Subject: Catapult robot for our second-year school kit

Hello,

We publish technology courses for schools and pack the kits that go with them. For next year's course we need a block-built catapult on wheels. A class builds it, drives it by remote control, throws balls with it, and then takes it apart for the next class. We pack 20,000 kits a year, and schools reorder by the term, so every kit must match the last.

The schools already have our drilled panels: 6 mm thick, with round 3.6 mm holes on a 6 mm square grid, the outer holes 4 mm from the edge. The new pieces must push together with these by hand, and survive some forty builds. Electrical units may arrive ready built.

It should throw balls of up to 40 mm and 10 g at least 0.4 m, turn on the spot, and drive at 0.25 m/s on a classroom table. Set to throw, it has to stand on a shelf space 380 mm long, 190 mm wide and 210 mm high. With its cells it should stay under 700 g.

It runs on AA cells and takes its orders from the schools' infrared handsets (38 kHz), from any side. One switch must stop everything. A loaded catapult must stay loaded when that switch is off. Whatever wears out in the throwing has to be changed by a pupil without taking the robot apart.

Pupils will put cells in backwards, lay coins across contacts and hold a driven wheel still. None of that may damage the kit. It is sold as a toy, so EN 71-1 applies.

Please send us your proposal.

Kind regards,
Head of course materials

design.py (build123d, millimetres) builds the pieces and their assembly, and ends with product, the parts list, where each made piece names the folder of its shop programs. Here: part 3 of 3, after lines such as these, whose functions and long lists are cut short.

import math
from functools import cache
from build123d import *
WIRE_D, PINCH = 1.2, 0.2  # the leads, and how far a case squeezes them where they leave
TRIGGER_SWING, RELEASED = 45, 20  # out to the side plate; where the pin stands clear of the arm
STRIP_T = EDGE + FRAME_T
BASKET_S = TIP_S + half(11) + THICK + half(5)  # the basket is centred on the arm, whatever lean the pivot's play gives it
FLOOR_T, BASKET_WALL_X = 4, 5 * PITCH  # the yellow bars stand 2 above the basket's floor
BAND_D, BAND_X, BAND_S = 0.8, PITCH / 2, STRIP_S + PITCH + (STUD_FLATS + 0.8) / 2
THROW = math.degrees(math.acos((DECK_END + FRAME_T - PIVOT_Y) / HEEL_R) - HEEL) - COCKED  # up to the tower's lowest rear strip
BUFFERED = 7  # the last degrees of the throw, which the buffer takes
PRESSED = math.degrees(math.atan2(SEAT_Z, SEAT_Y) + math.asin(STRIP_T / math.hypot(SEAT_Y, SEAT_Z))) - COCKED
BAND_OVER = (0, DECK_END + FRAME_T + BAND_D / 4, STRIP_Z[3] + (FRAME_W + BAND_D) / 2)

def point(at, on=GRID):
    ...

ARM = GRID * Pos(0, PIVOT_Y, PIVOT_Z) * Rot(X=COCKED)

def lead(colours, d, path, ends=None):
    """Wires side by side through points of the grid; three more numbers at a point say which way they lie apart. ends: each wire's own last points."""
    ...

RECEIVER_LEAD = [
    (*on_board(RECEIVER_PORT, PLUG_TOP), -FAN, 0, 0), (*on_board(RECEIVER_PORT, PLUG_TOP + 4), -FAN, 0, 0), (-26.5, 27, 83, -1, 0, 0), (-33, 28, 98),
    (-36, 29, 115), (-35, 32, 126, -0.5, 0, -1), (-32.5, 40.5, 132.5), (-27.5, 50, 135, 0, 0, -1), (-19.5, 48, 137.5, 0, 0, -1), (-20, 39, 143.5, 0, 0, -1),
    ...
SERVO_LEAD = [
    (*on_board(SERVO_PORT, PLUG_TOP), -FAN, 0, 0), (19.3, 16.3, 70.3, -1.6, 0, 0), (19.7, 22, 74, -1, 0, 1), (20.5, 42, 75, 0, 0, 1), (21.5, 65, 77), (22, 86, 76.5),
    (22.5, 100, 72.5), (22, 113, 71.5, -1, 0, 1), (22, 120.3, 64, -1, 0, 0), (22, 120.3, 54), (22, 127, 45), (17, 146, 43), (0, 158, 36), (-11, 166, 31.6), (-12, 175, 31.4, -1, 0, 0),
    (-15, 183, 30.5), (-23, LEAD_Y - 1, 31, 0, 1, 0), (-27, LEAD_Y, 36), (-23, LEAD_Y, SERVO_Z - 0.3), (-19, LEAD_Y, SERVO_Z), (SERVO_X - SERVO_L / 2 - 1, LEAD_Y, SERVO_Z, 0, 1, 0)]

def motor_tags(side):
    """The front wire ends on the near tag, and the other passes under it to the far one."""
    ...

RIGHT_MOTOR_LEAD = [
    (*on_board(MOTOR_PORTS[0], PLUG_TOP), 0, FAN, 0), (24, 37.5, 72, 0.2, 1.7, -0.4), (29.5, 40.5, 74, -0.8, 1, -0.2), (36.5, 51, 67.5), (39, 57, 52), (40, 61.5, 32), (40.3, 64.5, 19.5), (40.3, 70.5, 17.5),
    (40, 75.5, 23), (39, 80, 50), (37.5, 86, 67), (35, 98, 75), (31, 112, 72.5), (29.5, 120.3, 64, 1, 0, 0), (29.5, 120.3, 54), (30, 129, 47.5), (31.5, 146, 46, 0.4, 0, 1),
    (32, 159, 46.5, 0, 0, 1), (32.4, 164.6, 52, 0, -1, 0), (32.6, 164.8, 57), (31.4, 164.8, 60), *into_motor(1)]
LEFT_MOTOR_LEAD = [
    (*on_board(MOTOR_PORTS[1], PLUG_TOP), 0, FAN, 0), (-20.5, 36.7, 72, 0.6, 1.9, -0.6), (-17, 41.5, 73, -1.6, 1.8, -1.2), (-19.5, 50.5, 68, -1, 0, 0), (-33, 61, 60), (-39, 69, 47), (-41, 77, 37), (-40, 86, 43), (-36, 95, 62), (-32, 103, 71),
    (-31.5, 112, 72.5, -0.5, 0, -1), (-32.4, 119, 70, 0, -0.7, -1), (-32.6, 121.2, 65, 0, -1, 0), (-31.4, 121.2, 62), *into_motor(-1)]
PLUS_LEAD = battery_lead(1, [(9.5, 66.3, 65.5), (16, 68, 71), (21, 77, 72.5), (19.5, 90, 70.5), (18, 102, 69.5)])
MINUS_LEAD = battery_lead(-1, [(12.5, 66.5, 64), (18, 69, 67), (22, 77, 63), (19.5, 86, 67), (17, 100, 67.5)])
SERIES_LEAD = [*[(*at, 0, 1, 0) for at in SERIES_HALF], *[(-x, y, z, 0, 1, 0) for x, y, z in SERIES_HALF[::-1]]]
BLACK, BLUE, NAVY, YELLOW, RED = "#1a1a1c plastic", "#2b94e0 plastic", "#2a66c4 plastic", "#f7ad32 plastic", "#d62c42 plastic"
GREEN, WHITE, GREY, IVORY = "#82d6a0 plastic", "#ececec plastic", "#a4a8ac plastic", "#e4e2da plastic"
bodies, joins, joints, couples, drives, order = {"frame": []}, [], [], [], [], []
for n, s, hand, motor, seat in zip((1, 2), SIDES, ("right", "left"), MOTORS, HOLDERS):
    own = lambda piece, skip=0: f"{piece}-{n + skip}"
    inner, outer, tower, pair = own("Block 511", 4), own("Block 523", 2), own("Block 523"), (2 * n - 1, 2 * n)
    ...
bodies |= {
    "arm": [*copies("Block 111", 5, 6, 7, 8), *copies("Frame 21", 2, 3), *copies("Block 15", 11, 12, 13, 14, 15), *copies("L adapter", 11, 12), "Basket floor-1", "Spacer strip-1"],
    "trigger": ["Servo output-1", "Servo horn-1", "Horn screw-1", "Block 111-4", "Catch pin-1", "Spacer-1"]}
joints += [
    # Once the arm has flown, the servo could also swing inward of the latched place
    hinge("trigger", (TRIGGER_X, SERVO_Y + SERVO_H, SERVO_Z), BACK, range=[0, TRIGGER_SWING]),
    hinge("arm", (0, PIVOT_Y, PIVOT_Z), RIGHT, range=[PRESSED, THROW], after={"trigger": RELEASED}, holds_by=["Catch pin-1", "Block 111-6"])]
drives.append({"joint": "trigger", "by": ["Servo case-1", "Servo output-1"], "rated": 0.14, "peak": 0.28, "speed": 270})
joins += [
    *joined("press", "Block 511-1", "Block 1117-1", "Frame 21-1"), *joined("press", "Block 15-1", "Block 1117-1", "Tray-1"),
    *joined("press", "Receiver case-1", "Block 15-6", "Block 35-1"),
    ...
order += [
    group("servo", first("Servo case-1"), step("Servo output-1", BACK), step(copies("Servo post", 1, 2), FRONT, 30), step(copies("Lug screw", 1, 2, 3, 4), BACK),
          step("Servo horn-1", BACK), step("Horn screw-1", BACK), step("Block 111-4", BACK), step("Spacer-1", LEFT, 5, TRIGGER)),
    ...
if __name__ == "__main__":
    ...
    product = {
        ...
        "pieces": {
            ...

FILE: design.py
            "Band": {"bought": "rubber band No. 19, 89 x 1.6 x 1.1", "material": "rubber NR", "finish": "#e0a868 rubber", "grams": 0.3},
            "Buffer": {"bought": "push-in rubber bumper 10 x 15, 45 Shore A, for a 3.6 hole in a 3 panel", "material": "rubber NR", "finish": "#262628 rubber", "grams": 1},
            "Infrared module": {"bought": "infrared receiver module, 3 legs at 2.54, 38 kHz, 5 V, 3 mA", "material": "PC", "finish": BLACK, "grams": 0.3},
            "Port header": {"bought": "pin header 1 x 3, 2.54 mm, 3 A", "material": "PBT-GF30", "finish": BLACK, "grams": 0.2},
            "Motor header": {"bought": "pin header 1 x 2, 2.54 mm, 3 A", "material": "PBT-GF30", "finish": BLACK, "grams": 0.15},
            "Port plug": {"bought": "crimp plug 1 x 3, 2.54 mm, 3 A", "material": "PA6", "finish": BLACK, "grams": 0.5},
            "Motor plug": {"bought": "crimp plug 1 x 2, 2.54 mm, 3 A", "material": "PA6", "finish": BLACK, "grams": 0.35},
            "Power socket": {"bought": "JST XH socket B2B-XH-A, 3 A", "material": "PA6", "finish": RED, "grams": 0.3},
            "Power plug": {"bought": "JST XH plug XHP-2, 3 A", "material": "PA6", "finish": IVORY, "grams": 0.3}},
        "bodies": bodies,
        "joins": joins,
        "joints": joints,
        "stops": [{"joint": "arm", "at": THROW, "between": ["Frame 21-2", "Frame 5-1"]}, {"joint": "arm", "at": PRESSED, "between": ["Frame 21-3", "Arm rest-1"]}],
        "bends": [["Buffer-1", "Frame 21-2"], ["Buffer-1", "Block 111-5"]],
        "couples": couples,
        "drives": drives,
        "springs": [{"copy": "Band-1", "from": ["frame", point(BAND_OVER)], "to": ["arm", point((0, BAND_S, -STRIP_T - BAND_D / 2), ARM)]}],
        # The tail wheels lie flat and slide on their rear edges as skids.
        "rolls": {"along": [0, -1, 0], "wheels": [["right wheel", "Tyre-1"], ["left wheel", "Tyre-2"]]},
        # The band pulls with 0.17 N m when cocked, and throws 3 g about 0.6 m and 10 g about 0.45 m.
        "tools": [{"on": "Basket floor-1", "at": point((0, BASKET_S, FLOOR_T / 2), ARM), "payload_kg": 0.01}],
        # Battery rail, 6 V, 2.5 A peak: four AA cells, in series by the link springs and one lead -> ring terminals -> plus and minus leads -> XH plug -> fuse -> two MOSFETs back to back, which block reversed cells.
        #   The slide switch works their gates: it is the stop, and cuts every drive.
        #   Right and left motor, 0.9 A stalled each: two controller pins -> gate buffer -> a 3 A bridge of four MOSFETs -> a 0.3 A resettable fuse and a suppressor -> motor header -> two-wire lead.
        #   Servo, 0.7 A stalled: switched rail and one timer pin, timed by a resonator and centred by a trimmer -> output port 4 -> three-wire lead.
        # Logic rail, 5 V, 60 mA: choke and low-drop regulator -> microcontroller and input ports.
        #   Infrared receiver, 3 mA: input port 9 -> three-wire lead. The download socket and the other ports stand empty.
        "cables": [
            *lead(("black", "red", "white"), WIRE_D, RECEIVER_LEAD), *lead(("black", "red", "white"), WIRE_D, SERVO_LEAD),
            *lead(("red", "black"), WIRE_D, RIGHT_MOTOR_LEAD, motor_tags(1)), *lead(("red", "black"), WIRE_D, LEFT_MOTOR_LEAD, motor_tags(-1)),
            *lead(("red",), WIRE_D, PLUS_LEAD), *lead(("black",), WIRE_D, MINUS_LEAD), *lead(("black",), WIRE_D, SERIES_LEAD)],
        "order": order,
        "show": [
            {"move": {"roll": 150}, "seconds": 1.6},
            {"move": {"trigger": RELEASED + 5}, "seconds": 0.5},
            {"move": {"arm": THROW}, "seconds": 0.3},
            {"move": {"arm": THROW - BUFFERED}, "seconds": 0.1},
            {"move": {"roll": 0}, "seconds": 1.6},
            {"move": {"arm": 0}, "seconds": 1.2},
            {"move": {"trigger": 0}, "seconds": 0.6}],
        "spec": {"grams": 600, "volts": 6},
    }
